We build end-of-line packing machinery and sell it through dealers, who install one cell at a time with their own fitters and a hired hoist. Their customers still stack heavy cardboard cases by hand. They need a palletizing robot arm, complete with a case gripper and all that carries and supplies it. It takes rows of cases from a conveyor, stacks them on pallets placed anywhere round it, and lays slip sheets between the layers.

It stands on a concrete floor in a fenced cell and works two shifts a day in cardboard dust, at 5 to 40 °C. The site gives 400 V three-phase and air at 6 bar; a separate cabinet holds the controls. Some conveyors slope. Short rows leave part of the gripper bare. Hoses and leads to the gripper wear out, and must come off in the cell without opening the arm. Other tools must fit too, on an ISO 9409-1-125-6-M10 flange. ISO 10218-1 applies: the large axes need end stops that hold a loaded arm at full speed.

We expect to sell 400 a year at about 65,000 euros to the dealer. We mill, turn, cut gears and sheet, weld, paint and assemble. Suppliers cast, forge, extrude, mould, heat-treat, finish gears and coat.

| Target | Value |
|---|---|
| Payload, gripper included | 140 kg |
| Reach, swing axis to tool axis | 2,850 mm |
| Height of gripping face, 1,400 to 2,200 mm out | 150 to 2,200 mm above floor |
| Swing | 360°, at 120°/s or more |
| Tool turn, with the gripper's lines fitted | 180° |
| Tool tilt | 5° each way |
| Row of cases | 75 kg, 900 × 270 mm, lifted at 1 g |
| Repeatability | ±0.5 mm |
| Floor area taken | up to 1,700 × 1,700 mm |
| Heaviest single lift | up to 2,000 kg |

The designer's answer:

**How high the shoulder must stand**

I start with the stack. The gripper comes out 345 mm deep and the wrist pivot sits 235 above the tool flange, so the pivot rides 580 above the cases, from 730 to 2,780 above the floor. Links of 1,130 and 1,520, the wrist lying 130 above the elbow's line, span 2,612 when opened to 154°. With the shoulder 240 ahead of the swing axis, that reaches 2,852.

The shoulder is 720 above the arm's foot. Bolted to the floor, the arm would have to span √(1,960² + 2,060²) = 2,843 to the far top corner, which it can't. Longer links would do it, but every 100 mm adds 140 × 9.81 × 0.1 = 137 N m from the payload alone. A welded stand 915 high is cheaper and cuts that span to 2,270. It has four 100 mm square tubes on a 1,500 mm square floor plate with eight M24 anchors. Lifting the payload at 1 g puts 2,750 N × 2.85 m = 7.8 kN m on it, and with the arm's own weight I reckon on 17 kN m; over 1.24 m between the outer anchor rows, that is 4.6 kN on each of three anchors.

**Keeping weight off the elbow**

The plain layout puts the third motor and reducer at the elbow. They weigh 110 kg, so the shoulder would carry 110 × 9.81 × 1.13 = 1,220 N m more, and the forearm's moment besides: about 9,000 N m in all. I put both large drives in the turret's cheeks instead. The left one turns a crank, and a link to the elbow's tail completes a parallelogram with short sides of 365. The shoulder then bears only the lower arm's weight and what hangs on the elbow, which I estimate at 4,900 N m, and the crank the forearm's moment, about 2,900.

One size of motor, 36 N m, serves all three large axes. At 85% efficiency J2 gives 36 × 203.5 × 0.85 = 6,200 N m and J3 36 × 171 × 0.85 = 5,200, both inside their cycloidal reducers' ratings. That saves a balancer, which the price would feel.

The link is loaded worst at full reach, where its lever shrinks: 13,000 / (0.365 × sin 154°) = 81 kN at peak torque. Its pins overhang by 45, so a 60 mm root sees 81,000 × 45 / 21,200 = 172 MPa. I make them of quenched and tempered 42CrMo4; their life with the notch of a 1.2 mm root radius is to be worked out. The lower arm's free side runs on a journal of the crank, in the link's plane, so that force closes there and both cheeks carry the arm.

For the swing I estimate 2,600 kg m² at full reach, rotor and gears included. The peak of 9,500 N m gives 3.7 rad/s², so 140°/s takes 0.67 s. The motor stands beside the axis and drives through a 34:116 spur pair, which leaves a 90 mm way up the middle for cables.

**Driving the wrist from behind the elbow**

Levelling rods would keep the tool plumb for less money, but couldn't tilt it to a sloping conveyor. So pitch is driven. Two smaller motors sit behind the elbow; at the wrist they would add 26 kg × 9.81 × 1.52 = 390 N m to J3 and take J5's cables past the pitch joint. They drive nested shafts through spur pairs, and spiral mitre gears turn the corners.

The inner shaft is 20 mm by 1,497 and turns at 2,900 rpm. Held only at its ends it would whirl near 1,200 rpm, so a bearing in the outer tube steadies it at mid-length.

At J4 the reducer sets the limit, 780 N m rated and 1,960 peak. A full load swung fore and aft at 1 g, its centre about 0.6 m under the pivot, asks 140 × 9.81 × 0.6 = 820 N m: fine in bursts, not continuously. J5 has 410 N m for about 14 kg m², enough to turn a row by 90° in half a second. But a case 0.4 m out would then pull 6.3² × 0.4 = 16 m/s², and the foam's grip below holds 1,030 / 75 = 14, so loaded turns must be slower.

**Holding cases, and leading the hose**

Clamps need gaps between cases, so I lift by suction. The foam pad has 39 cells of 72 × 60, each fed through a 5 mm hole that throttles the leak where no case lies. A 900 mm row covers 33 cells: 33 × 0.00423 m² × 20 kPa = 2,800 N, against 75 × 9.81 × 2 = 1,470. Open holes would waste compressed air, so a 4 kW blower rides on the turret. Four small cups on air slides reach 20 below the foam for slip sheets; whether they lift just one is to be tested.

The 78 mm hose slides through four rings and turns in a swivel cuff at each end. It can't follow a free-spinning tool, so the cell's program holds J5 to 90° each way. The gripper's air and signals run in a conduit with a spring retractor and unplug at the elbow. The main bundle runs once round the inside of the base and up the hollow axis, so 1,730 mm of cable shares the twist.

**Stopping a runaway**

A fixed stop and dog, 40 and 50 wide, would cost the swing about 15°. I hang the dog on a pin, so the stop block swings it aside and the full turn remains. The block's S355 horn bends in a runaway: 7.7 kN m over 50° is 6.7 kJ, against an estimated 6.6 kJ in the arm. J2 and J3 end on aluminium cups that fold. All these parts are replaced afterwards.

**Making and building it**

At 400 a year patterns pay, and hollow shapes with bearing seats suit sand casting. Turret, lower arm, crank, link, elbow and wrist are ductile iron; base and motor plates are cast iron. The forearm is A356, because every 10 kg out there costs J2 110 N m. Casting asks for drafts, even walls (12 in the lower arm, 11 in the forearm) and milled seats. Spur gears are hobbed from 16MnCr5, case-hardened and honed. Link pins, elbow shaft and cross shafts are turned and ground; the long inner shaft is cut from hardened, ground bar. Flat covers, straps and gripper plates are laser-cut; the stand's tubes and gripper bars are sawn. Motors, reducers, mitre gears, bearings, blower and valves are bought.

The swing unit is built first. The lower arm and crank drop in between the cheeks, then both shoulder reducers go in from outside. Elbow, link, forearm and the bench-built wrist follow, then the harness. On site the finished arm is lifted by M20 eye bolts onto two dowels, and blower, hose and gripper go on last.

**Against the brief**

- Payload 140 kg: met at rest, on rated torque at J2 and J3. A gripper of about 52 kg and the row make 127. Lifting at 1 g draws on their peaks, and hard fore-and-aft moves on J4's; that duty over two shifts is to be tested.
- Reach: met, 2,852 mm.
- Height band: met at all four corners, with J2 between −19° and 73° and J3 between level and 87° down, inside their ranges.
- Swing: met by the axis, 360° at the 120°/s that J1 must be capped at, but a row far out must swing slower. That miss stays open, and needs a stronger grip or the buyer's answer. The dog meets its buffer only about 0.4° past each end, so the tolerances there must be added up.
- Tool turn: the cell's program allows 180°, with nothing spare; whether hose and conduit follow that freely at every reach is to be tested. The hose costs the bare arm's 720°.
- Tilt: met, 10°, or 8° with the forearm lowest and the gripper turned along it.
- Row of cases: 1.9 times the force needed at 0.2 bar; whether the blower holds that with short rows is to be worked out from its curve and the bare holes' leak, then tested. Swung at 120°/s and full reach, a row also pulls outward with 75 × 2.09² × 2.85 = 930 N, and full braking adds 75 × 3.7 × 2.85 = 790 N across that: √(930² + 790²) = 1,220 N, against 0.5 × (2,800 − 736) = 1,030 N at a friction of 0.5. The cell's program must slow loaded swings, and brake them more gently, as the reach grows, which costs cycle time.
- Repeatability: to be tested; preloaded taper bearings at elbow and link serve it.
- Floor area: met, 1,500 mm square; the blower's tray swings out past that edge, more than 1.2 m up.
- Heaviest lift: met, about 1,200 kg for the arm; the whole is estimated at 1,990 kg.
- Tool flange: met, six M10 on 125 mm round an 80 mm pilot.
- Hose and leads: they come off at cuffs and plugs, without opening the arm.
- End stops: not met as drawn. At J1, rotor and gears bring another 1.2 kJ, which the buffer and further bending must take: 7.8 kJ in all, against the horn's 6.7. J1 must be capped at 120°/s, with its power cut above that, which leaves ½ × 2,600 × 2.09² = 5.7 kJ. A motor still pushing at its peak adds 9,500 × 0.055 / 0.34 = 1.5 kJ as the horn folds, so the horn must be thicker too. The cups at J2 and J3 have no such sum yet, and need one. Where the two arms fold or stretch against each other, only a urethane buffer stands; folding cups must replace it, sized for the arm's energy there. All stops are then to be tested. The model below has neither cap, thicker horn nor cups between the arms yet, nor the slower, more gently braked loaded moves; all four must be in before it is released.
- Dust and temperature: lip seals, O-rings and gaskets; to be tested.
- Price: not costed; quotes must be set against the 65,000 euros. Two motor sizes, no balancer, sand castings and honed gears serve it.

design.py (build123d, millimetres) builds the pieces and their assembly, and ends with product, the parts list, where each made piece names the folder of its shop programs. Its other words: bodies: what moves as one, the first standing still; joins: how the copies of a body hold; joints: a tree, each at 0 in the pose drawn; stops: copies that meet at the end of a range; loops: pins that close a linkage; couples: gears, screws, belts and cables; followers: pushed along until they touch; springs: their two ends; cables: drawn only; order: each copy with the way it comes from, and how far; show: about six seconds of the product at work; stands: false if it is held, hung or bolted down; mounted: what a wall, door or bench holds; pushed: stays until it is moved on; carries: the load of its use; yearly: how many are made in a year; spec: the ratings, loads, sizes and flows of such a product; drives: what moves each axis; tools: tool points with their payload; harnesses: wires and cables with their ends, holds and runs, cut to length. Part 1 of 6:

FILE: design.py
"""Five-axis palletizing robot, 140 kg at 2850 reach, with its riser, vacuum blower and case gripper.

In each link's own frame x points forward, y to the robot's left and z up."""
import math
from dataclasses import dataclass, replace
from functools import cache
from itertools import accumulate

from build123d import *


X, Y, Z = Vector(1, 0, 0), Vector(0, 1, 0), Vector(0, 0, 1)
ORIGIN = Vector(0, 0, 0)
UP = (Align.CENTER, Align.CENTER, Align.MIN)
CUT = Mode.SUBTRACT

# Metric screws: pitch, tap drill, clearance hole, ISO 4762 head, its counterbore, its key
PITCH = {4: 0.7, 5: 0.8, 6: 1, 8: 1.25, 10: 1.5, 12: 1.75, 16: 2, 20: 2.5}
TAP_DRILL = {4: 3.3, 5: 4.2, 6: 5, 8: 6.8, 10: 8.5, 12: 10.2, 16: 14, 20: 17.5}
CLEARANCE = {4: 4.5, 5: 5.5, 6: 6.6, 8: 9, 10: 11, 12: 13.5, 16: 17.5, 20: 22}
HEAD = {4: 7, 5: 8.5, 6: 10, 8: 13, 10: 16, 12: 18, 16: 24, 20: 30}
COUNTERBORE = {5: 10, 6: 11, 8: 15, 10: 18, 12: 20, 16: 26, 20: 36}
HEX_KEY = {4: 3, 5: 4, 6: 5, 8: 6, 10: 8, 12: 10, 16: 14, 20: 17}
DRILL_POINT = 0.3  # of the diameter, at 118 degrees
PILOT_PLAY, SLIDE_PLAY, BEARING_GRIP, CONE_GRIP = 0.05, 0.02, 0.01, 0.03  # on the shaft's diameter: f7, g6, k5, n6
SEAT_GRIP = 0.02  # off the seat of a pressed outer ring: N7
LEAD_IN, SPOT_FACE, CAST_FILLET = 1, 2, 10
FLOAT = 0.3  # end room of a bearing that only steadies its shaft


# ---------------------------------------------------------------- Kinds of feature

def at(way, point=ORIGIN, toward=None):
    """The place at point whose z runs along way, and whose x runs along toward."""
    return Plane(point, x_dir=toward or (Y if abs(way.X) > 0.99 else X - way * way.X), z_dir=way).location


def turned_by(place, way):
    return (Location((0, 0, 0), place.orientation) * Pos(way)).position


def spots(way, centre, pairs):
    return [(at(way, centre) * Pos(u, v)).position for u, v in pairs]


def polar(radius, degrees):
    return radius * math.cos(math.radians(degrees)), radius * math.sin(math.radians(degrees))


def circle(way, centre, diameter, count, start=0):
    return spots(way, centre, [polar(diameter / 2, start + 360 * k / count) for k in range(count)])


def clusters(way, centre, diameter, each, step):
    """Three groups on one circle, between the three crankshafts of a reducer."""
    return spots(way, centre, [polar(diameter / 2, 120 * g + step * (k - (each - 1) / 2)) for g in range(3) for k in range(each)])


def corners(*pairs):
    return [(a * u, b * v) for u, v in pairs for a, b in ((1, 1), (-1, 1), (-1, -1), (1, -1))]


@dataclass(frozen=True)
class Holes:
    """Like holes. way points out of the metal. kind: drill, blind, tap or ream. sink: (diameter, depth) of a counterbore; cone: diameter of a countersink;
    fine: the pitch of a fine thread; port: how far the tap drill goes on, into a grease room."""
    way: Vector
    points: list
    d: float
    depth: float
    kind: str = "drill"
    sink: tuple = None
    cone: float = 0
    fine: float = 0
    port: float = 0

    @property
    def pilot(self):
        """Diameter and depth of the drilled hole."""
        if self.kind == "tap":
            return self.d - self.fine if self.fine else TAP_DRILL[self.d], self.port or self.depth + 2 * PITCH[self.d]
        return (self.d - 0.2, self.depth + 2) if self.kind == "ream" else (self.d, self.depth)


def grease_outlet(way, point, wall):
    """For a DIN 906 plug, M8 x 1; it is opened while grease is pumped in."""
    return Holes(way, [point], 8, 11, "tap", fine=1, port=max(wall + 2, 14))


def lifting_threads(points, spot):
    """For M20 eye bolts, DIN 580, of 1200 kg each; they come out once the robot stands."""
    return Holes(Z, points, 20, 34, "tap", sink=(42, spot))


def zero_mark(way, point):
    """A drilled dot; two of them line up within one turn of the motor, and its encoder gives the rest."""
    return Holes(way, [point], 3, 1, "blind")


@dataclass(frozen=True)
class Bore:
    """A machined round seat. way points out of the metal; below: how far under mouth its lead-in lies (None: it has none)."""
    way: Vector
    mouth: Vector
    d: float
    depth: float
    below: float = 0


@dataclass(frozen=True)
class Slot:
    """A dowel's hole beside another dowel or a pilot: it fits across, and leaves the dowel half the travel each way along."""
    way: Vector
    points: list
    along: Vector
    d: float
    depth: float
    travel: float = 4


@dataclass(frozen=True)
class Screws:
    """A set of screws. points lie where the tapped holes begin; way points to the heads, which bear grip further out."""
    way: Vector
    points: list
    size: int
    length: int
    grip: float
    head: str = "ISO4762"

    def moved(self, place):
        return replace(self, way=turned_by(place, self.way), points=[(place * Pos(p)).position for p in self.points])

    def tapped(self, through=0):
        return Holes(self.way, self.points, self.size, (through or self.length - self.grip) + 2 * PITCH[self.size], "tap")

    def passing(self, sunk=0, start=None):
        top = self.grip + sunk if start is None else start
        return Holes(self.way, [p + self.way * top for p in self.points], CLEARANCE[self.size], top,
                     sink=(COUNTERBORE[self.size], sunk) if sunk else None, cone=2.24 * self.size * (self.head == "ISO10642"))

    def threads(self):
        return [{"male": False, "d": self.size, "pitch": PITCH[self.size], "from": list(p), "to": list(p - self.way * self.tapped().depth)} for p in self.points]

    def fitted(self, *frames):
        return [frame * at(self.way, p + self.way * self.grip) * make_screw(self.head, self.size, self.length) for frame in frames for p in self.points]


@dataclass(frozen=True)
class Round:
    """A turned shape on z from 0: steps of (diameter, length) outside and inside, its edge break, grooves of (diameter, from, width), and the radius at the root of its shoulders."""
    outside: tuple
    inside: tuple = ()
    edge: float = 0.5
    grooves: tuple = ()
    root: float = 0

    @property
    def length(self):
        return sum(length for _, length in self.outside)

    def line(self, inner=False):
        """Radius and z of each corner from z = 0 on, with the open edges chamfered."""
        steps, into, z, line = (self.inside if inner else self.outside), (1 if inner else -1), 0, []
        for k, (d, length) in enumerate(steps):
            rise = [(steps[j][0] - d) / 4 * into if 0 <= j < len(steps) else self.edge * (j < 0 or z + length >= self.length) for j in (k - 1, k + 1)]
            first, last = (min(self.edge, r) if r > 0.1 else 0 for r in rise)
            start, end = (2 * (0 < r <= 0.1) for r in rise)  # a tight seat begins with a short taper
            line += [(d / 2 + into * first, z)] * bool(first) + [(d / 2, z + first + start), (d / 2, z + length - last - end)] + [(d / 2 + into * last, z + length)] * bool(last)
            z += length
        return line

    @property
    def shoulders(self):
        """Radius and z at the root of each shoulder."""
        ends = accumulate(length for _, length in self.outside)
        return [(min(a, b) / 2, z) for (a, _), (b, _), z in zip(self.outside, self.outside[1:], ends) if abs(a - b) > 4 * self.root]


@dataclass(frozen=True)
class Key:
    """DIN 6885: width, height, length, and the depths of the ways in shaft and hub. Form A has round ends, form B square ones."""
    width: float
    height: float
    length: float
    in_shaft: float
    in_hub: float
    form: str = "A"

    @property
    def way_length(self):
        return self.length + self.width * (self.form == "B")


@dataclass(frozen=True)
class Spur:
    """A spur gear whose teeth begin at z = 0, followed by the steps of its hub."""
    module: float
    teeth: int
    width: float
    hub: tuple
    bore: float
    key: Key = None
    backlash: float = 0.12

    @property
    def blank(self):
        steps = ((self.module * (self.teeth + 2), self.width), *self.hub)
        return Round(steps, ((self.bore, sum(length for _, length in steps)),))


@dataclass(frozen=True)
class Mitre:
    """A spiral mitre gear with its apex at the origin: the recess in front (diameter, floor), the steps of its hub (diameter, end), and its hand (1 right, -1 left)."""
    module: float
    teeth: int
    face: float
    recess: tuple
    hub: tuple
    bore: float
    key: Key
    hand: int

    @property
    def seat(self):
        """Where the shims behind the hub bear."""
        return self.hub[-1][1] + SHIM_T


@dataclass(frozen=True)
class Servo:
    """A flanged servo motor. Its face is z = 0, its shaft points to -z and its sockets to +x."""
    square: float
    flange: float
    body: float
    cap: float
    pilot: float
    bolt_circle: float
    bolt: int
    shaft: float
    shoulder: float
    reach: float
    end_thread: int
    key: Key
    o_ring: float
    socket: float

    def screws(self, length):
        return Screws(Z, circle(Z, ORIGIN, self.bolt_circle, 4, 45), self.bolt, length, self.flange)

    @property
    def power_socket(self):
        return Vector(self.square / 2 + 20, 0, self.body - 50)

    @property
    def encoder_socket(self):
        return Vector(self.square / 2 + 12, 0, self.body + self.cap / 2)


# ---------------------------------------------------------------- Skeleton and pose

RISER_H = 915
SHOULDER_AT = Vector(240, 0, 720)
ARM_L, FOREARM_L, FOREARM_RISE, TAIL_L, LINK_Y, FLANGE_DROP = 1130, 1520, 130, 365, 10, 235
SWING, LEAN, TILT, TWIST = 119, -29, 6, -7
J1_HOME = 180
J1_RANGE, J2_RANGE, J3_RANGE, J4_RANGE, J5_RANGE = (-180, 180), (-55, 100), (-17, 95), (-10, 10), (-360, 360)  # J3 down from level, J4 from plumb
ARMS_APART = (40, 154)  # the angle between lower arm and forearm

FLOOR = Location()
BASE = Pos(0, 0, RISER_H)
TURRET = BASE * Rot(0, 0, SWING)
ARM = TURRET * Pos(SHOULDER_AT) * Rot(0, LEAN, 0)
CRANK = TURRET * Pos(SHOULDER_AT) * Rot(0, -TILT, 0)
LINK = CRANK * Pos(-TAIL_L, LINK_Y, 0) * Rot(0, TILT + LEAN, 0)
ELBOW = ARM * Pos(0, 0, ARM_L) * Rot(0, -LEAN - TILT, 0)
ON_SHAFTS = Pos(0, 0, FOREARM_RISE)
FOREARM = ELBOW * ON_SHAFTS
AT_WRIST = Pos(FOREARM_L, 0, 0)
NOSE = FOREARM * AT_WRIST
FORK = NOSE * Rot(0, TILT, 0)
TOOL = FORK * Pos(0, 0, -FLANGE_DROP) * Rot(0, 0, TWIST)

# ---------------------------------------------------------------- Standard parts

KEY_6, KEY_8, KEY_10, KEY_14 = Key(6, 6, 18, 3.5, 2.8, "B"), Key(8, 7, 40, 4, 3.3), Key(10, 8, 50, 5, 3.3), Key(14, 9, 22, 5.5, 3.8)
BIG_MOTOR = Servo(174, 18, 232, 48, 114.3, 200, 12, 35, 10, 70, 12, KEY_10, 125, 40)
SMALL_MOTOR = Servo(130, 14, 255, 45, 110, 145, 8, 24, 22, 72, 8, KEY_8, 116, 23)
BIG_MOTOR_SCREWS, SMALL_MOTOR_SCREWS = BIG_MOTOR.screws(35), SMALL_MOTOR.screws(25)
MOTOR_PILOT_H, MOTOR_WALL, BRAKE_H, CAP_WALL = 6, 24, 36, 3  # inside the motors
CAP_STEP = 8
BEARING_6804, BEARING_6004, BEARING_6204 = (20, 32, 7), (20, 42, 12), (20, 47, 14)  # bore, outside, width
BEARING_6010, BEARING_6011, BEARING_6824, BEARING_23022 = (50, 80, 16), (55, 90, 18), (120, 150, 16), (110, 170, 45)
TAPER_30210, TAPER_30214 = (50, 90, 21.75, 20, 17), (70, 125, 26.25, 24, 21)  # bore, outside, width, cone, cup
SEAL_20, SEAL_50, SEAL_55, SEAL_60, SEAL_75, SEAL_80, SEAL_100 = (20, 35, 7), (50, 72, 8), (55, 72, 8), (60, 90, 8), (75, 90, 10), (80, 100, 10), (100, 120, 12)
WASHER_8, WASHER_12 = (9, 28, 3), (13.5, 44, 5)  # hardened, as they bridge from a shaft's end screw to the gear
HARD_WASHER_8, HARD_WASHER_10, HARD_WASHER_12, HARD_WASHER_20 = (8.4, 16, 1.6), (10.5, 20, 2), (13, 24, 2.5), (21, 37, 3)  # ISO 7089, 300 HV
CIRCLIP_20, CIRCLIP_50 = (19, 23.4, 1.2), (47, 58, 2)  # DIN 471: groove, mean outside, thickness
CORD, GROOVE_W, GROOVE_DEPTH, GASKET_T = 3, 4.2, 2.4, 0.5  # O-rings are squeezed by a fifth
PRELOAD_SHIM, COPPER_RING = (17, 45, 2), (8.2, 12, 1)  # peeled from 3, so that it can be set 1 either way; DIN 7603
SHIM_T = 1  # a pack of DIN 988 rings, made up to 0.6 to 1.4 in steps of 0.05
SHIM_20, SHIM_50, CARTRIDGE_SHIM = (20, 28, SHIM_T), (50, 62, SHIM_T), (37, 47, 2 * SHIM_T)
LOCK_WASHER, THRUST_WASHER = (6.4, 11, 1.4), (25.2, 42, 2)
WAVE_SPRING = (51, 59, 0.6, 3, 6)  # bore, outside, strip, fitted and free height
DOWEL, BASE_DOWEL = (10, 20), (16, 40)
CLINCH_SHANK = (6.4, 0.9)
CLINCH_NUT = Round((CLINCH_SHANK, (8.7, 2)), ((5, 2.9),), 0)  # M5

# ---------------------------------------------------------------- Riser

PLATE_W, PLATE_T = 1500, 25
GROUT_HOLES = Holes(Z, spots(Z, Z * PLATE_T, corners((480, 480))), 76, PLATE_T)
LEVEL_HOLES = Holes(Z, spots(Z, Z * PLATE_T, corners((630, 310), (310, 630))), 26, PLATE_T)
ANCHOR_SPAN = 620
ANCHOR_HOLES = Holes(Z, [Vector(i * ANCHOR_SPAN, j * ANCHOR_SPAN, PLATE_T) for i in (-1, 0, 1) for j in (-1, 0, 1) if i or j], 26, PLATE_T)
RISER_W, RISER_OPENING, RISER_OPENING_X = 760, (500, 400), 50  # the opening leads to J1's grease outlet
RISER_TOP_T = 27  # faced from 30 after welding, flat within 0.2
LEG, LEG_AT = (100, 6, 12), 322  # tubes: across, wall, corner radius
LEG_H = RISER_H - PLATE_T - RISER_TOP_T
BRACE, BRACE_SLOPE = (50, 4, 8), 52
BRACE_RUN = (LEG_AT - LEG[0] / 2) / math.cos(math.radians(BRACE_SLOPE))  # from the crossing to a leg
BRACE_CROSSING = 2 * BRACE_SLOPE - 90
BRACE_ENDS = ((-BRACE_RUN, BRACE_SLOPE), (BRACE_RUN, BRACE_SLOPE))  # place and slant of each cut
HALF_BRACE_ENDS = ((BRACE[0] / 2 / math.cos(math.radians(BRACE_CROSSING)), BRACE_CROSSING), (BRACE_RUN, BRACE_SLOPE))

# ---------------------------------------------------------------- Base

FOOT, FOOT_H = (660, 590, 45), 58  # length, width, corner radius
FLANK, FLANK_H = (340, 582, 25), 172
DRUM_D, DRUM_H, BASE_WALL, BASE_ROOF = 572, 192, 24, 160
TUNNEL_W, TUNNEL_H, TUNNEL_END, TUNNEL_BLEND = 420, 186, 350, 56
BOX, BOX_Z, BOX_L, BOX_WALL = (470, 200, 16), 114, 103, 8
BOX_WINDOW = (360, 120, 25)
BASE_BOSS_D, BASE_TOP, J1_SEAT = 430, 200, 195
BASE_BOLTS = Screws(Z, spots(Z, ORIGIN, corners((285, 245), (220, 255))), 20, 90, FOOT_H - SPOT_FACE + HARD_WASHER_20[2])
BASE_DOWELS = spots(Z, ORIGIN, [(-250, -218), (250, -218)])  # they set a refitted robot back within 0.2 at full reach
BASE_EYES = [lifting_threads([Vector(x, side * y, z) for side in (1, -1)], SPOT_FACE) for x, y, z in ((-298, 175, FOOT_H), (278, 165, TUNNEL_H))]
# A sheet closes the base above its sole, and the main bundle's loop lies on it
BASE_FLOOR_Z, BASE_FLOOR_T, BASE_FLOOR_GAP, PILLAR, OUTLET_HATCH_D = 10, 3, 4, (48, 48, 8), 60
BASE_FLOOR_SCREWS = Screws(-Z, spots(Z, Z * BASE_FLOOR_Z, corners((131, 252))), 6, 16, BASE_FLOOR_T, "ISO7380")
BASE_BAYS = [(FLOOR, (FLANK[0] - 2 * BASE_WALL, FLANK[1] - 2 * BASE_WALL, 20), FLANK_H - BASE_WALL), (Pos(TUNNEL_END - 150, 0), (200, TUNNEL_W - 2 * BASE_WALL, 20), BASE_ROOF)]  # place, plan, height
PANEL_T = 5
PANEL_SCREWS = Screws(X, spots(X, Vector(TUNNEL_END, 0, BOX_Z), corners((220, 85), (75, 85))), 8, 120, BOX_L + PANEL_T)
ON_BOX, ON_PANEL = at(X, Vector(TUNNEL_END, 0, BOX_Z)), at(X, Vector(TUNNEL_END + BOX_L, 0, BOX_Z))
SOCKETS_Y, SOCKET_CUTOUT, SOCKET_BODY, SOCKET_H = (-175, -105, -35), (36, 86), (44, 94), 28  # size 16 B housings: main motors; signals; wrist motors, brakes and blower
SOCKET_SCREWS = Screws(Z, spots(Z, ORIGIN, corners((16, 51.5))), 4, 10, 5)
HOOD_SCREWS = Screws(Z, spots(Z, Z * (SOCKET_H - 10), [(0, -53), (0, 53)]), 5, 16, 8)
SOCKET_PLACES = [Pos(y, 0, PANEL_T) for y in SOCKETS_Y]
HOOD_H, GLAND_H, INSERT_DEPTH, BULKHEAD_L = 62, 16, 12, 22
BATTERY_BOX, BATTERY_PLACE, BATTERY_LEAD_D = (84, 140, 72), Pos(140, 0, PANEL_T), 16  # four D cells
BATTERY_SCREWS = Screws(Z, spots(Z, ORIGIN, [(-50, 0), (50, 0)]), 4, 10, 5)
AIR_INLET = Holes(Z, [Vector(35, 0, PANEL_T)], 16.5, PANEL_T)
# The stop block is let into its pad, whose shoulders take the blow. Its horn stands the drive's peak three times over. In a runaway at full speed, reach and load (6.6 kJ)
# it bends at its root: 7.7 kN m over 50 degrees, which is 120 kN over 55. Block
STOP_PAD, STOP_PAD_PLACE, STOP_SUNK = (58, 240, 8), Pos(318, 0, 230), 14
STOP_BLOCK, STOP_FOOT_H, STOP_HORN_W, STOP_ROOT, STOP_PLAY = (45, 160, 108), 34, 40, 10, 0.4
STOP_PLACE = STOP_PAD_PLACE * Pos(19, 0, -STOP_SUNK)
STOP_SCREWS = Screws(Z, spots(Z, ORIGIN, [(-6, -50), (-6, 50)]), 16, 65, STOP_FOOT_H)
TRUNK_D, TRUNK_CLAMP = 38, (30, 71, 58)  # DIN 3015 group 5, two halves round the main bundle
TRUNK_SCREWS = Screws(Z, spots(Z, ORIGIN, [(0, -26), (0, 26)]), 6, 70, TRUNK_CLAMP[2])
BASE_CLAMP = at(-Z, Vector(265, 0, BASE_ROOF - 48))
EARTH_SCREW = Screws(X, [BASE_CLAMP.position + Vector(TRUNK_CLAMP[0] / 2 + 2, 0, 24)], 6, 12, LOCK_WASHER[2])  # behind the connector box
BONDING_SCREW = Screws(Z, [ORIGIN], 6, 8, LOCK_WASHER[2])  # one inside the panel, one inside the box
PANEL_BOND, BOX_BOND = at(-Z, Vector(70, -50, 0)), at(-X, Vector(BOX[0] / 2 - BOX_WALL, -30, 40))
RATING_PLATE, RATING_PLATE_T = (64, 32, 3), 1
BASE_PLATE_PLACE = Pos(-32, -FLANK[1] / 2) * Rot(-2, 0, 0) * at(-Y, Z * 78)

# ---------------------------------------------------------------- J1: hollow reducer, centre gear and cable tube

J1_RATIO, J1_CARRIER_D, J1_PILOT_D, J1_FLANGE_D = 37.34, 400, 440, 520
J1_CASE_Z, J1_FLANGE_Z, TABLE_Z, J1_TOP = 204, 225, 285, 320
J1_O_RING, J1_CARRIER_O_RING, TUBE_O_RING = 448, 300, 95
# Grease goes in on the motor's side of each large reducer, passes along its crankshafts and leaves on the far side
GREASE_WAY_D, J1_GREASE_CIRCLE, SHOULDER_GREASE_CIRCLE = 30, 250, 220
BASE_OUTLET = grease_outlet(-Z, Vector(-J1_GREASE_CIRCLE / 2, 0, BASE_ROOF), J1_SEAT - BASE_ROOF)
J1_CARRIER_SCREWS = Screws(-Z, clusters(-Z, Z * J1_SEAT, 350, 4, 20), 16, 60, J1_SEAT - BASE_ROOF - SPOT_FACE)
J1_CASE_SCREWS = Screws(-Z, circle(-Z, Z * TABLE_Z, 485, 18, 10), 12, 80, TABLE_Z - J1_FLANGE_Z)
CABLE_TUBE, CABLE_TUBE_Z = Round(((SEAL_100[0] - PILOT_PLAY, 24), (112, 6), (SEAL_100[0], 215)), ((90, 245),), 1.5, ((TUBE_O_RING + 0.2, 8, GROOVE_W),)), 165
J1_SUN_Z, CENTRE_GEAR_Z = 270, 340
J1_SUN = Round(((120, 16), (128, 2), (148, 35), (184, 17), (120, 48)), ((104, 118),))
CENTRE_GEAR = Spur(2.5, 116, 28, ((128, 4),), 120)
J1_PINION = Spur(2.5, 34, 30, ((56, 31),), BIG_MOTOR.shaft, KEY_10)
CENTRE_GEAR_SCREWS = Screws(Z, circle(Z, ORIGIN, 166, 6), 8, 30, 19)
J1_UPPER_BEARING_Z = CENTRE_GEAR_Z + CENTRE_GEAR.blank.length

# ---------------------------------------------------------------- Turret

DECK_Z, DECK_SEAT, DECK_ROOF = 400, 410, 378
TABLE_LINE = [(0, TABLE_Z), (262, TABLE_Z), (266, 332), (272, 332), (294, 306), (295, 288), (310, 288), (309, 322), (246, DECK_Z), (0, DECK_Z)]
J1_MOTOR_BEARING = 243  # degrees round the axis
J1_MOTOR_AT = Vector(*polar(CENTRE_GEAR.module * (CENTRE_GEAR.teeth + J1_PINION.teeth) / 2, J1_MOTOR_BEARING), DECK_SEAT)
J1_MOTOR = at(Z, J1_MOTOR_AT, -Y)
# Rows of a lofted body: place along it, the two limits across, the two limits in depth, corner radius
CRADLE = [(335, 20, 240, -150, 150, 70), (400, 18, 335, -228, 190, 60), (480, 25, 392, -284, 202, 45), (570, 30, 428, -303, 205, 28), (700, 32, 450, -306, 206, 16)]
# The cheeks stand on box legs, which bear 70 MPa at most at J1's rated torque. The trough between them, from the front and from the side
TROUGH_ACROSS = [(-150, DECK_Z), (-200, 470), (-200, 530), (-228, 545), (-228, 720), (128, 720), (128, 545), (110, 530), (110, 470), (80, DECK_Z)]
TROUGH_ALONG = [(0, DECK_Z), (250, DECK_Z), (270, 450), (366, 492), (480, 492), (480, 720), (0, 720)]
# A flat core in each leg opens into its cable window; round ones run from the trough through the stops' anvils and into the flanks of the dog's niche
LEG_CORE_T, LEFT_CORE_Y, LEFT_CORE = 28, 170, [(72, 418), (295, 418), (355, 496), (150, 496), (125, 526), (72, 526)]
RIGHT_CORE_PLACE, RIGHT_CORE = Pos(0, -212, 450) * Rot(22, 0, 0) * at(-Y), [(78, 0), (296, 0), (356, 62), (78, 62)]
ROUND_CORE_D, ROUND_CORES = 32, [*((Y, Vector(105, 40, z), 120) for z in (445, 500)), (-Y, Vector(345, -40, 492), 204), *((-Z, Vector(292, y, 480), 100) for y in (82, -82))]  # way, start, length
CHEEK_D, CABLE_WINDOW, CABLE_WINDOW_AT = 430, (70, 52, 25), Vector(210, 0, 436)
TRAY_PAD_X, TRAY_PAD_Z, TRAY_FACE = (-130, 45), (330, 530), 315
TRAY_T = 10
TRAY_SCREWS = Screws(Y, spots(Y, Vector(-42, TRAY_FACE, 470), corners((68, 40))), 12, 30, TRAY_T)
# An angle holds the main bundle on the J1 axis. It runs from there down the tube and once round the inside of the base, and all of that length shares the swing
TRUNK_BRACKET, BRACKET_PLACE = (80, 8, 72), Pos(TRUNK_CLAMP[2] / 2, 0, DECK_SEAT + 4)  # leg, wall, length
BRACKET_SCREWS = Screws(Z, spots(Z, X * 60, [(0, -20), (0, 20)]), 8, 20, TRUNK_BRACKET[1])
ON_BRACKET = at(-X, Z * 50, Z)
# A rail runs through both cable windows. The branches are tied down on it on either side of each leg, clear of the casting
RAIL_W, RAIL_T, RAIL_Z, RAIL_Y, RAIL_TAIL_X, RAIL_PAD = 30, 10, 413, (-390, 520), 50, (36, 150, 8)
RAIL_PLACE = Pos(CABLE_WINDOW_AT.X, -32, RAIL_Z)
RAIL_SCREWS = Screws(Z, spots(Z, RAIL_PLACE.position, [(0, -35), (0, 35)]), 8, 25, RAIL_T, "ISO7380")
DECK_NIPPLE = Holes(Z, [Vector(-185, 60, DECK_SEAT)], 6, 9, "tap", port=DECK_SEAT - DECK_ROOF + 3)
SKIRT_MARK = zero_mark(turned_by(Rot(0, 39, 0), -X), Vector(-296, 0, 338))  # over the stop block's at J1's zero
# A dog hangs in a niche at the turret's front. The stop block swings it against a buffer just past 180, so that J1 has its full turn and no more.
# Behind the buffer its tip comes to lie on the casting, which spares the pin
DOG_AT, DOG, DOG_SWING = Vector(315, 0, 419), (120, 50, 40), 28
DOG_HOUSE, DOG_HOUSE_W, NICHE_Z = [(374, 330), (374, 465), (310, 465), (270, 445), (250, 360), (258, 338), (284, 330)], 260, (324, 450)
DOG_PIN, DOG_PIN_HEAD, DOG_PIN_SUNK = (25, 60), (36, 16), 15  # ISO 7379
DOG_SPAN, DOG_THREAD = DOG_PIN[1] - DOG_PIN_SUNK, Screws(X, [DOG_AT - X * DOG_PIN_SUNK], 20, 27, 0)

# ---------------------------------------------------------------- J2 and J3: one size of drive in both cheeks; z runs outward from the carrier's face

J2_RATIO, J3_RATIO, CARRIER_D, CASE_D, CASE_FLANGE_D = 203.52, 171, 300, 335, 395
CASE_Z, CHEEK_Z, CASE_FLANGE_Z, CHEEK_FACE, PLATE_Z, CARRIER_H, CASE_END, PLATE_RIM, MOTOR_Z = 10, 30, 85, 119, 120, 125, 127, 145, 160
MOTOR_PLATE_D, MOTOR_PAD, SHOULDER_O_RING, CARRIER_O_RING = 420, (190, 190, 25), 340, 280
J2_FACE, J3_FACE, CARRIER_PILOT = -195, 95, 5
J2_DRIVE, J3_DRIVE = at(-Y, Y * J2_FACE), at(Y, Y * J3_FACE)
DRIVES = [Pos(SHOULDER_AT) * drive for drive in (J2_DRIVE, J3_DRIVE)]
SHOULDER_MOTORS = [at(way, SHOULDER_AT + Y * face + way * MOTOR_Z, -Z) for way, face in ((-Y, J2_FACE), (Y, J3_FACE))]
CASE_SCREWS = Screws(Z, circle(Z, Z * CASE_FLANGE_Z, 368, 16, 11.25), 12, 80, PLATE_RIM - CASE_FLANGE_Z - SPOT_FACE)
# With the two at the base's rear, these lift the whole robot from either side of its centre of mass
CHEEK_EYES = lifting_threads([(drive * Pos(0, 0, 58)).position + Z * (CHEEK_D / 2 + 1) for drive in DRIVES], SPOT_FACE + 1)
CARRIER_SCREWS = Screws(Z, clusters(Z, ORIGIN, 245, 4, 18), 16, 130, 108)
SHOULDER_SUN_Z, SHOULDER_SUN = 60, Round(((36, 22), (52, 68)), ((13.5, 29), (BIG_MOTOR.shaft, 61)))

# ---------------------------------------------------------------- Lower arm, crank and link

ARM_ROWS = [(60, -186, 36, -140, 140, 18), (190, -188, 42, -108, 140, 20), (245, -189, 82, -92, 148, 22), (310, -190, 152, -78, 158, 22), (400, -190, 162, -66, 162, 22),
            (740, -190, 162, -48, 146, 22), (890, -192, 192, -50, 134, 22), (1000, -192, 192, -58, 112, 22), (1125, -192, 192, -78, 80, 22)]
ARM_WALL, ARM_FOOT_D, ARM_FOOT_FLOOR, ARM_FOOT_LEFT, ARM_FOOT_WEB, ARM_FOOT_OPENING = 12, 340, 38, 44, 22, 150
# The foot's free side runs on a journal of the crank, in the plane of the link: the link's force closes there, and both cheeks carry the arm
JOURNAL_D, JOURNAL_COLLAR_D, JOURNAL_END = BEARING_23022[0] + CONE_GRIP, 124, ARM_FOOT_LEFT - BEARING_23022[2]
JOURNAL_POCKET = [(0, JOURNAL_END), (40, JOURNAL_END), (37, 56), (31, 62), (0, 62)]  # cast
ARM_HALF, FORK_GAP, FORK_DEPTH, ELBOW_BOSS_D = 200, 230, 185, 172
TAIL_RELIEF = [(-90, 708), (86, 1040), (-90, 1040)]  # the elbow's tail dips into the arm's back at full reach
PRONG_HOLE, PRONG_HOLE_AT = (60, 30), (150, 945)
ARM_PLATE_PLACE = Pos(0, ARM_ROWS[4][2], 650) * Rot(0, 0, -1.5) * at(Y, X * 58, Z)
ARM_EYES = Holes(-X, [Vector(-56, y, 730) for y in (-50, 85)], 10, 16, "tap")
ELBOW_AT = Z * ARM_L
ELBOW_CUP_Y, ELBOW_SEAL_Y, HUB_HALF, PULLER_RECESS = 145, 120, 110, (110, 3)  # the recess behind each cup takes the claws of a puller
# The shaft slides through hub and cones by hand, and draws out by either of its threads. Its end plates clamp cones, shims, spacers and hub into one; the spacers are the seals' lands.
# The sum of the shims sets the cones' preload, and their difference lines the tail up with the link
ELBOW_SEAT_L, ROOT_RADIUS, ELBOW_SPACER, ELBOW_CONE_BACK = 60, 1.2, (TAPER_30214[0], SEAL_80[0], 35), ELBOW_CUP_Y + TAPER_30214[2]
ELBOW_SHIM = (*ELBOW_SPACER[:2], ELBOW_CONE_BACK - TAPER_30214[3] - ELBOW_SPACER[2] - HUB_HALF)
ELBOW_SHAFT = Round(((TAPER_30214[0] - SLIDE_PLAY, 340),), edge=2)
# Grease goes in between seal and cup, and leaves beyond the cone
ELBOW_NIPPLES = [Holes(X, [ELBOW_AT + Vector(ELBOW_BOSS_D / 2, side * 138, 0)], 6, 9, "tap", port=(ELBOW_BOSS_D - SEAL_80[1]) / 2 + 2) for side in (1, -1)]
ELBOW_OUTLETS = [grease_outlet(X, ELBOW_AT + Vector(ELBOW_BOSS_D / 2, side * 182, 0), (ELBOW_BOSS_D - TAPER_30214[1]) / 2) for side in (1, -1)]
ELBOW_END_PLATE, PIN_END_PLATE, BOSS_PLATE = (Round(((d, t),), ((CLEARANCE[16], t),)) for d, t in ((86, 12), (62, 8), (84, 16)))
END_SCREW, BOSS_SCREW = Screws(Z, [ORIGIN], 16, 35, PIN_END_PLATE.length), Screws(Z, [ORIGIN], 16, 40, BOSS_PLATE.length)
ELBOW_COVER_D, ELBOW_EAR_D, ELBOW_COVER_T = 154, 24, 3
ELBOW_COVER_SCREWS = Screws(Z, circle(Z, ORIGIN, 146, 4, 45), 6, 12, GASKET_T + ELBOW_COVER_T, "ISO7380")
ELBOW_COVERS = [at(way, ELBOW_AT + way * ARM_HALF) for way in (Y, -Y)]
CRANK_HUB_D, EYE_D, LEVER_Y, LEVER_BOSS_Y = 326, 124, 55, 112  # crank and tail carry the link's pins in like bosses
PIN_AT = X * -TAIL_L
CRANK_LINE = [(0, -85), (0, 85), (-TAIL_L, 56), (-TAIL_L, -56)]
LINK_ROWS = [(10, -58, 50, -37, 37, 12), (90, -120, 12, -37, 37, 12), (220, -150, -30, -36, 36, 12), (480, -152, -28, -35, 35, 12), (820, -148, -30, -35, 35, 12),
             (960, -116, -22, -35, 35, 12), (1060, -70, 10, -36, 36, 12), (1120, -50, 44, -37, 37, 12)]
LINK_POCKET, LINK_POCKET_AT, LINK_WEB = (660, 84), (-90, 520), 22
EYE_HALF, EYE_SHOULDER, EYE_NECK_D = 42, 4, 80  # inside
PIN_SEAT_D = 60
# Each pin gets its cones and goes into the link on the bench. It then slides into its boss, where the screw clamps its collar with 120 kN, and the link comes off whole in the same way
LINK_PIN = Round(((50 + CONE_GRIP, 49.5), (SEAL_75[0], 19.25), (PIN_SEAT_D - SLIDE_PLAY, 56.5)), edge=1, root=ROOT_RADIUS)
CAP_O_RING = 85
LINK_CAP = Round(((89.9, 12), (130, 14)), ((72, 21),), 1, ((CAP_O_RING + 0.2, 3, GROOVE_W),))
LINK_CAP_SCREWS = Screws(Z, circle(Z, ORIGIN, 107, 4, 45), 6, 16, 7)
LINK_EYES = [ORIGIN, ELBOW_AT]
CAP_NIPPLE = Holes(Z, [Vector(0, 24, LINK_CAP.length)], 6, 7, "tap")  # its grease passes both bearings, and leaves before the seal
LINK_OUTLETS = [grease_outlet(X, eye + Vector(EYE_D / 2 + 1, 27, 0), (EYE_D - TAPER_30210[1]) / 2 + 1) for eye in LINK_EYES]

# ---------------------------------------------------------------- Overtravel stops, zeroing holes and grease outlets

BUFFER, BUFFER_STUD, BUFFER_BOSS_D, OVERRUN = (54, 22), (10, 14), 62, 2  # each stop touches 2 degrees past the end of its range
# J2 and J3 end on cups of soft aluminium. One stands the drive's peak and the arm's weight. In a runaway it folds, takes the energy of arm, load and rotor, and is then replaced
CRUSH_CUP, CRUSH_SCREW = Round(((42, 26),), ((32, 23),)), Screws(Z, [ORIGIN], 8, 16, 3, "ISO7380")
FACING, CUP_FACING = (Pos(0, 0, height) * Rot(180, 0, 0) for height in (BUFFER[1], CRUSH_CUP.length))  # from a seat to the face that meets what stands on it, or back
DOG_BUFFERS = [Pos(DOG_AT) * Rot(side * DOG_SWING, 0, 0) * at(Y * side, Vector(BUFFER[0] / 2 + 1, side * DOG[1] / 2, -80)) * FACING for side in (1, -1)]
LUG_LINE, LUG_CUP_R, LUG_PIN = [(130, 0), (233, 0), (229, -42), (125, -95)], 202, Vector(221, 0, -22)  # like lugs stand on the arm's foot and the crank's hub
ARM_LUG, CRANK_LUG = Rot(0, 137, 0), Rot(0, 11, 0) * Rot(180, 0, 0)
J2_STOP_Y, J2_STOP_W, J3_STOP_Y = -124, 124, 78
J2_CUPS = [ARM_LUG * Pos(LUG_CUP_R, J2_STOP_Y), at(X, Vector(156, J2_STOP_Y, 240), Z)]
J3_CUPS = [at(-Z, Vector(-190, J3_STOP_Y, -76), -X), Pos(0, J3_STOP_Y) * CRANK_LUG * Pos(LUG_CUP_R, 0)]
J2_ANVILS, J3_ANVILS = ([Pos(SHOULDER_AT) * Rot(0, end + over, 0) * seat * CUP_FACING for seat, end, over in zip(seats, ends, (-OVERRUN, OVERRUN))]
                        for seats, ends in ((J2_CUPS, J2_RANGE), (J3_CUPS, J3_RANGE)))
LEDGE_LINE, LEDGE_T, FOREARM_ANVIL = [(-40, -85), (-40, 80), (-280, 80), (-280, -72)], 32, at(-Z, Vector(240, 0, -92))  # the forearm meets the arm when folded, the elbow's ledge at full reach
ELBOW_BUFFERS = [Pos(ELBOW_AT) * Rot(0, 90 - end - over, 0) * anvil * FACING
                 for anvil, end, over in zip((ON_SHAFTS * FOREARM_ANVIL, at(-Z, Vector(-245, -40, -LEDGE_T / 2))), ARMS_APART, (-OVERRUN, OVERRUN))]
# A pin of 10 goes through a leg of the turret into the lug: with the arm upright, and with the forearm 45 degrees down
ZERO_PIN_D, ZERO_ANGLES = 10, (0, 45)
ZERO_PINS = [(lug * Pos(LUG_PIN)).position for lug in (ARM_LUG, CRANK_LUG)]
OUTLET_WAY = turned_by(Rot(0, 60, 0), X)
ARM_OUTLET, CRANK_OUTLET = (grease_outlet(OUTLET_WAY, OUTLET_WAY * d / 2 + Y * y, (d - SHOULDER_GREASE_CIRCLE) / 2) for d, y in ((ARM_FOOT_D, J2_FACE + 17), (CRANK_HUB_D, J3_FACE - 17)))

# ---------------------------------------------------------------- Elbow housing and the two nested wrist shafts

WRIST_MOTOR_FACE, GEAR_ROOM_X, GEAR_CASE_END, ROOT_FACE = -20, (-2, 72), 86, 115
GEAR_CASE, GEAR_ROOM, ROOT_FLANGE = (282, 140, 22), (254, 114, 22), (210, 210, 40)  # the room is cored into the case's corners, for even walls
WRIST_PINION = Spur(2, 33, 22, ((40, 29),), SMALL_MOTOR.shaft, KEY_8)
J5_GEAR, J5_GEAR_X = Spur(2, 44, 20, ((28, 3),), 20, KEY_6), 3
J4_GEAR, J4_GEAR_X = Spur(2, 44, 20, ((66, 45),), 50, KEY_14), 32
PINION_Y, PINION_Z = polar(WRIST_PINION.module * (WRIST_PINION.teeth + J4_GEAR.teeth) / 2, 90 - 8 * 360 / J4_GEAR.teeth)  # 16 teeth apart, so that one pinion slides through both gears
WRIST_MOTORS = [at(-X, Vector(WRIST_MOTOR_FACE, side * PINION_Y, FOREARM_RISE + PINION_Z), Z) for side in (1, -1)]
GEAR_CASE_TOP = FOREARM_RISE + PINION_Z + GEAR_CASE[1] / 2
TAIL_LINE = [(20, 84), (-130, 62), (-TAIL_L, 52), (-TAIL_L, -58), (-290, -92), (-215, -92), (-120, -66), (20, -78)]
TAIL_POCKET, TAIL_FACE = [(-130, 22), (-285, 22), (-240, -68)], 106
CASE_NIPPLE = Holes(Z, [Vector(35, 0, GEAR_CASE_TOP + 8)], 6, 9, "tap", port=25)
CASE_OUTLET = grease_outlet(Y, Vector(35, GEAR_CASE[0] / 2, FOREARM_RISE + PINION_Z), (GEAR_CASE[0] - GEAR_ROOM[0]) / 2)
SPIGOT_D, ROOT_SPIGOT, TIP_SPIGOT, NECK_L = 100, 15, 30, 110
SLEEVE_X, TUBE_X, FRONT_SLEEVE_BACK = 27, 150, 39
DRIVE_TUBE, TUBE_COLLAR, TUBE_STUB = (60, 3), (60, 4), (53.9, 15)
SEAT_6004, INNER_SEAL_SEAT = BEARING_6004[1] - SEAT_GRIP, (SEAL_20[1], SEAL_20[2] + 2)  # a lip seal behind each bearing keeps the grease out of the tube
SLEEVE_GROOVE = ((CIRCLIP_50[0], 2.85, 2.15),)
# The front 6010 locates both shafts: its inner ring stands between a shoulder and the gear, its outer ring under a retainer. The rear one slides on its sleeve against a wave spring
REAR_SLEEVE = Round(((50 - SLIDE_PLAY, 119), TUBE_COLLAR, TUBE_STUB), ((SEAT_6004, 12), INNER_SEAL_SEAT, (BEARING_6804[1] + 1, 117)), grooves=SLEEVE_GROOVE)
FRONT_SLEEVE = Round(((50 - SLIDE_PLAY, 41), (50 + BEARING_GRIP, BEARING_6010[2]), (SEAL_55[0], 35), TUBE_COLLAR, TUBE_STUB), ((SEAT_6004, 13), INNER_SEAL_SEAT, (26, 89)), grooves=SLEEVE_GROOVE)
# A ring joins the tube's halves. In it floats the bearing that steadies the inner shaft (whirl begins at 3900 rpm, and it runs at 2900); the bearing comes out with the shaft.
# Its seat lies over 30 from either seam, and the bore is relieved under them
STEADY_RELIEF = (BEARING_6804[1] + 0.4, 46)
STEADY_RING = Round((TUBE_STUB, (DRIVE_TUBE[0], 80), TUBE_STUB), (STEADY_RELIEF, (BEARING_6804[1] + SLIDE_PLAY, 18), STEADY_RELIEF), 3)
STEADY_X = (TUBE_X + FOREARM_L - FRONT_SLEEVE_BACK - FRONT_SLEEVE.length + TUBE_STUB[1]) / 2
DRIVE_TUBE_L = STEADY_X - STEADY_RING.outside[1][1] / 2 - TUBE_X
SLEEVE_KEY_Z, SHAFT_KEY_Z, SHAFT_SHORT = 26, KEY_6.length / 2, 0.5  # a shouldered shaft ends short of its gear's face, so that the end screw clamps the gear
GEAR_SCREW = Screws(Z, [ORIGIN], 8, 20, WASHER_8[2], "ISO7380")

# ---------------------------------------------------------------- Forearm

TIP_FACE = FOREARM_L - NECK_L
FOREARM_ROWS = [(x, -r, r, -r, r, corner) for x, r, corner in ((128, 86, 78), (290, 80, 70), (430, 68, 56), (760, 64, 52), (1130, 62, 50), (1270, 65, 60), (TIP_FACE - 10, 62, 57))]
FOREARM_RIB_ROWS = [(x, -half, half, -36, 36, 10) for x, half in ((1000, 44), (1160, 66), (1270, 68), (TIP_FACE - 10, 66))]  # a flat rib on each side runs into the tip flange
FOREARM_WALL, FOREARM_WAY_D, ROOT_FLANGE_T, TIP_FLANGE, TIP_FLANGE_T = 11, 66, 22, (156, 138, 13), 18
WASHER_SEAT, SEAT_CUTTER = 26, (100, 8)  # a side cutter faces the flanges' backs; the hard washers put 200 MPa on the aluminium
ROOT_SCREWS = Screws(X, spots(X, X * ROOT_FACE, corners((88, 58), (58, 88))), 12, 40, ROOT_FLANGE_T - SPOT_FACE + HARD_WASHER_12[2])
NECK_SCREWS = Screws(-X, spots(X, X * -NECK_L, corners((65, 56))), 12, 35, TIP_FLANGE_T - SPOT_FACE + HARD_WASHER_12[2])  # a tool 36 across passes along the forearm
RETAINER, RETAINER_NIP = Round(((99, 4),), ((74, 4),), 0), 0.2  # the outer ring stands proud by the nip, so that the screws clamp it
RETAINER_SCREWS = Screws(Z, circle(Z, Z * -RETAINER_NIP, 90, 6), 4, 12, RETAINER.length + RETAINER_NIP, "ISO7380")
ON_TIP = at(X, X * (TIP_FACE + TIP_SPIGOT))
ROOT_DOWEL, NECK_DOWEL = Vector(ROOT_FACE, 0, 92), Vector(-NECK_L, 28, 56)
FOREARM_PADS, PAD_W, PAD_TOP = ((390, 490), (940, 1120)), 96, 100

# ---------------------------------------------------------------- Wrist

# Each mitre gear stands on shims, which set its mounting distance within 0.05
SPIRAL_ANGLE, MESHING_LEAD = 35, 270  # a small mitre gear winds into mesh along this lead
SMALL_MITRE = Mitre(2, 25, 11, (30, 20), ((38, 37), (28, 39)), 20, KEY_6, 1)
CROSS_MITRE = replace(SMALL_MITRE, hand=-1)

TUBE_MITRE = Mitre(3, 30, 14, (65, 45), ((70, 77), (62, 79)), 50, KEY_14, 1)  # its recess passes the spread DIN 471 circlip; more shims take up the play under that
PITCH_MITRE = Mitre(3, 30, TUBE_MITRE.face, (56, 44), ((44, 79),), 20, KEY_6, -1)
DRIVE_SHAFT_L = FOREARM_L - SMALL_MITRE.recess[1] - J5_GEAR_X  # both washers seat on its ends; a shim sets the end play
STEADY_Z, SHAFT_END, STEADY_SEAT, SHAFT_RELIEF_D = STEADY_X - J5_GEAR_X, (20, 50), (20, 25), 19.8
SHAFT_RELIEFS = [(SHAFT_RELIEF_D, span - SHAFT_END[1] - STEADY_SEAT[1] / 2) for span in (STEADY_Z, DRIVE_SHAFT_L - STEADY_Z)]
STEADY_GROOVE_W = 1.3
DRIVE_SHAFT = Round((SHAFT_END, SHAFT_RELIEFS[0], STEADY_SEAT, SHAFT_RELIEFS[1], SHAFT_END),
                    grooves=tuple((CIRCLIP_20[0], STEADY_Z + z, STEADY_GROOVE_W) for z in (-BEARING_6804[2] / 2 - STEADY_GROOVE_W, BEARING_6804[2] / 2)))
NOSE_D, NOSE_HALF, NECK_D, NECK_FLANGE_T, NOSE_ROOM_D = 138, 78, 118, 28, 102  # the fork passes under the neck at the top of J4's range
NOSE_NIPPLE = Holes(Z, [Vector(-62, 0, 72)], 6, 9, "tap", port=25)  # three grease rooms, each with its nipple and outlet: nose and J4 reducer, gear cheek, J5 dome and reducer
FORK_NIPPLE, CHEEK_NIPPLE = Holes(X, [Vector(102, 0, -147)], 6, 9, "tap", port=46), Holes(X, [Vector(73, -113, -100)], 6, 9, "tap", port=16)
J4_RATIO, J4_CARRIER_D, J4_CASE_D, J4_FLANGE_D, INPUT_TAIL_D = 121, 136, 160, 198, 12
J4_CHEEK_Y, J4_FLANGE_Y, J4_CARRIER_END, J4_CASE_END, J4_O_RING = 88, 128, 146, 150, 142
J4_CARRIER_SCREWS = Screws(Y, clusters(Y, Y * NOSE_HALF, 118, 3, 24), 8, 70, 58)
J4_CASE_SCREWS = Screws(Y, circle(Y, Y * J4_FLANGE_Y, 179, 12, 15), 8, 30, 13)
WRIST_COVER = Round(((182, 14),), ((130, 6),), 2)
WRIST_COVER_SCREWS = Screws(Z, circle(Z, ORIGIN, 163, 6), 5, 16, 8.5)
COVER_OUTLET = grease_outlet(Z, Z * WRIST_COVER.length, 8)
FORK_OUTLET, CHEEK_OUTLET = grease_outlet(-X, Vector(-102, 0, -147), 44), grease_outlet(-X, Vector(-73, -113, -12), 14)
ON_J4_CASE = at(Y, Y * J4_CASE_END)
CROSS_GEAR = Spur(2, 56, 18, ((28, 2),), 20, KEY_6)
CROSS_DROP = CROSS_GEAR.module * CROSS_GEAR.teeth
GEAR_CHEEK_Y, GEAR_FLOOR_Y, GEAR_COVER_Y, GEAR_CHEEK_W, GEAR_POCKET_W, GEAR_COVER_T = 84, 96, 130, 146, 122, 6  # to the right
TRUNNION_O_RING = 55
# Spiral teeth push or pull by the sense of their torque, so each bearing holds the cross shaft one way. Shims under the sliding outer ring take out the end play
TRUNNION_BORES = ((BEARING_6204[1] - SEAT_GRIP, BEARING_6204[2]), (41, 32), (BEARING_6204[1] + SLIDE_PLAY, BEARING_6204[2] + CARTRIDGE_SHIM[2]))
TRUNNION_Y, TRUNNION = 40, Round(((53, 12), (55 + BEARING_GRIP, 18), (60 - SLIDE_PLAY, 26), (90, 6)), TRUNNION_BORES, grooves=((TRUNNION_O_RING + 0.2, 47.5, GROOVE_W),))
CROSS_SEATS = ((20 - BEARING_GRIP, 19.5), (20 + BEARING_GRIP, BEARING_6204[2]))
CROSS_SHAFT = Round((*CROSS_SEATS, (26, 34), *CROSS_SEATS[::-1]))
TRUNNION_SCREWS = Screws(Z, circle(Z, Z * GEAR_FLOOR_Y, 75, 4, 45), 5, 12, 6, "ISO10642")
CROSS_AXES = [at(-Y), at(-Y, Z * -CROSS_DROP)]
GEAR_SCREW_R = (GEAR_CHEEK_W + GEAR_POCKET_W) / 4  # five screws round each end and two more along each side, 51 apart at most
GEAR_COVER_SPOTS = [(u, end * (v + CROSS_DROP / 2)) for end in (1, -1) for u, v in (polar(GEAR_SCREW_R, 45 * k) for k in range(5))] + corners((GEAR_SCREW_R, CROSS_DROP / 6))
GEAR_COVER_SCREWS = Screws(-Y, spots(-Y, Vector(0, -GEAR_COVER_Y, -CROSS_DROP / 2), GEAR_COVER_SPOTS), 5, 16, GASKET_T + GEAR_COVER_T)
J5_RATIO, J5_CARRIER_D, J5_CASE_D, J5_FLANGE_D, J5_O_RING = 41, 116, 128, 160, 130
J5_TOP, J5_FACE, J5_FLANGE_Z, J5_CASE_END, J5_CARRIER_END = -153, -160, -190, -212, -218
J5_DOME = [(0, J5_FACE), (81, J5_FACE), (83, -156), (102, -156), (102, -138), (40, -102), (0, -102)]
J5_ROOM = [(0, J5_FACE), (58, J5_FACE), (58, -140), (34, -114), (0, -114)]
J5_CASE_SCREWS = Screws(-Z, circle(-Z, Z * J5_FACE, 148, 12, 15), 6, 40, J5_FACE - J5_FLANGE_Z)
FLANGE_PILOT_D, J5_SPIGOT = 80, (112, 5)  # the carrier's spigot centres the flange, inside the tool's threads
TOOL_FLANGE = Round(((160, 21),), ((FLANGE_PILOT_D, 7), (40, 10), (J5_SPIGOT[0], 4)), 1)  # ISO 9409-1-125-6-M10
TOOL_FLANGE_SCREWS = Screws(-Z, circle(-Z, Z * (FLANGE_DROP + J5_CARRIER_END), 100, 6, 15), 8, 20, 8)
TOOL_DOWEL = X * 62.5
# Two dowels, 120 degrees apart, take the torque of each wrist output and clock it. They are pressed into the carrier and enter radial slots, so that the pilot alone centres it
DOWEL_TRAVEL = 2
NOSE_DOWELS, FLANGE_DOWELS = circle(Y, Y * NOSE_HALF, 118, 3, 60)[:2], circle(Z, Z * (FLANGE_DROP + J5_CARRIER_END), 96, 3, 75)[:2]
NOSE_MARK, FLANGE_MARK = zero_mark(Z, Vector(0, 5 - NOSE_HALF, NOSE_D / 2)), zero_mark(X, Vector(J5_FLANGE_D / 2, 0, 15))
FORK_MARKS = [zero_mark(Z, Vector(0, -5 - GEAR_CHEEK_Y, GEAR_CHEEK_W / 2)), zero_mark(-Z, Vector(88, 0, J5_DOME[2][1]))]

# ---------------------------------------------------------------- Gripper; z = 0 is the flange's face

ADAPTER_T, HEAD_PLATE, HEAD_PLATE_T = 20, (230, 600, 20), 15
ADAPTER = Round(((160, ADAPTER_T), (FLANGE_PILOT_D - PILOT_PLAY, 6)), ((40, ADAPTER_T + 6),), 1)
BEAM, BEAM_L, BEAM_X = (40, 180), 560, 95
BEAM_GROOVE, BEAM_GROOVES, BEAM_VOID, BEAM_VOIDS = (6, 10), (-60, -20, 20, 60), (20, 36), (-40, 0, 40)
CHAMBER, LID_T, FRAME_H, FRAME_WALL, SOLE_T, FOAM_T, FOAM_LAYERS = (300, 1040, 12), 10, 40, 26, 5, 25, 3
CORD_INSET, CORD_GROOVE = 19, (4, 2.7)  # in each face of the frame, a sponge cord as thick as its groove is wide
BEAM_TOP = -ADAPTER_T - HEAD_PLATE_T
LID_TOP = BEAM_TOP - BEAM[1]
FRAME_TOP = LID_TOP - LID_T
SOLE_TOP = FRAME_TOP - FRAME_H
SUCTION_GRID, SUCTION_D, FOAM_CELL = (88, 76, 3, 13), 5, (72, 60, 10)  # the cells hold 3300 N at 0.2 bar
# These bear on aluminium, or are threaded 3 diameters deep in it. Tool screws get 55 N m (30 kN, 140 MPa under the washer), beam screws 20 N m (14 kN), lid screws 15 N m (10 kN, 170 MPa on the ring)
TOOL_SCREWS = Screws(-Z, circle(-Z, ORIGIN, 125, 6, 30), 10, 50, HARD_WASHER_10[2] - BEAM_TOP)
BEAM_SCREWS = Screws(Z, spots(Z, Z * BEAM_TOP, corners((BEAM_X, 250), (BEAM_X, 170))), 8, 40, HEAD_PLATE_T + HARD_WASHER_8[2])  # clear of the wrist: the gripper comes off whole
HEAD_DOWELS, BEAM_DOWELS = circle(Z, Z * -ADAPTER_T, 125, 3)[1:], spots(Z, Z * BEAM_TOP, corners((BEAM_X, 210))[::2])
LID_SCREWS = Screws(-Z, [p - Z * BEAM[1] for p in BEAM_SCREWS.points], 8, 35, LID_T + COPPER_RING[2])
# From above, at 5 N m, through steel sleeves into clinch nuts: the frame is free to swell, and sole and foam come off as one
SOLE_SCREWS = Screws(Z, spots(Z, Z * SOLE_TOP, corners((141, 130), (141, 370), (90, 511))), 5, 60, LID_T + FRAME_H)
SOLE_SLEEVE, SLEEVE_HOLE_D, NUT_HOLE_D, NUT_RELIEF_D = (5.3, 8, FRAME_H), 11, CLINCH_SHANK[0], 10
SPIGOT = Round(((116, 12), (70, 88)), ((62, 100),), 1)  # for spiral suction hose of 70 bore, 78 outside
SPIGOT_SCREWS = Screws(Z, circle(Z, ORIGIN, 100, 4, 45), 6, 20, GASKET_T + SPIGOT.outside[0][1])
GRIPPER_INLET = Pos(65, 435, LID_TOP)
CUFF_Z, BAND_Z, SWIVEL_Z, CUFF_BAND = 50, 56, 75, (84, 86, 12)
CUFF, CUFF_SWIVEL = Round(((84, 25), (75, 6), (79, 4)), ((70, 35),), 0), Round(((84, 30),), ((75.1, 6), (79.1, 4.1), (70.2, 19.9)), 0)
CUP_BAR, CUP_X, CUP_Y, CUP_STROKE = (440, 40, 20), 195, 302, 100
CUP_BAR_SCREWS = Screws(Z, spots(Z, ORIGIN, [(-100, 0), (100, 0)]), 8, 30, CUP_BAR[2])
CUP_BARS = [Pos(0, side * CUP_Y, LID_TOP) for side in (1, -1)]
CUP_SEATS = Holes(Z, [Vector(side * CUP_X, 0, CUP_BAR[2]) for side in (1, -1)], 20, CUP_BAR[2] + 3, "tap", fine=1.5)
LIFTERS = [bar * Pos(p) for bar in CUP_BARS for p in CUP_SEATS.points]
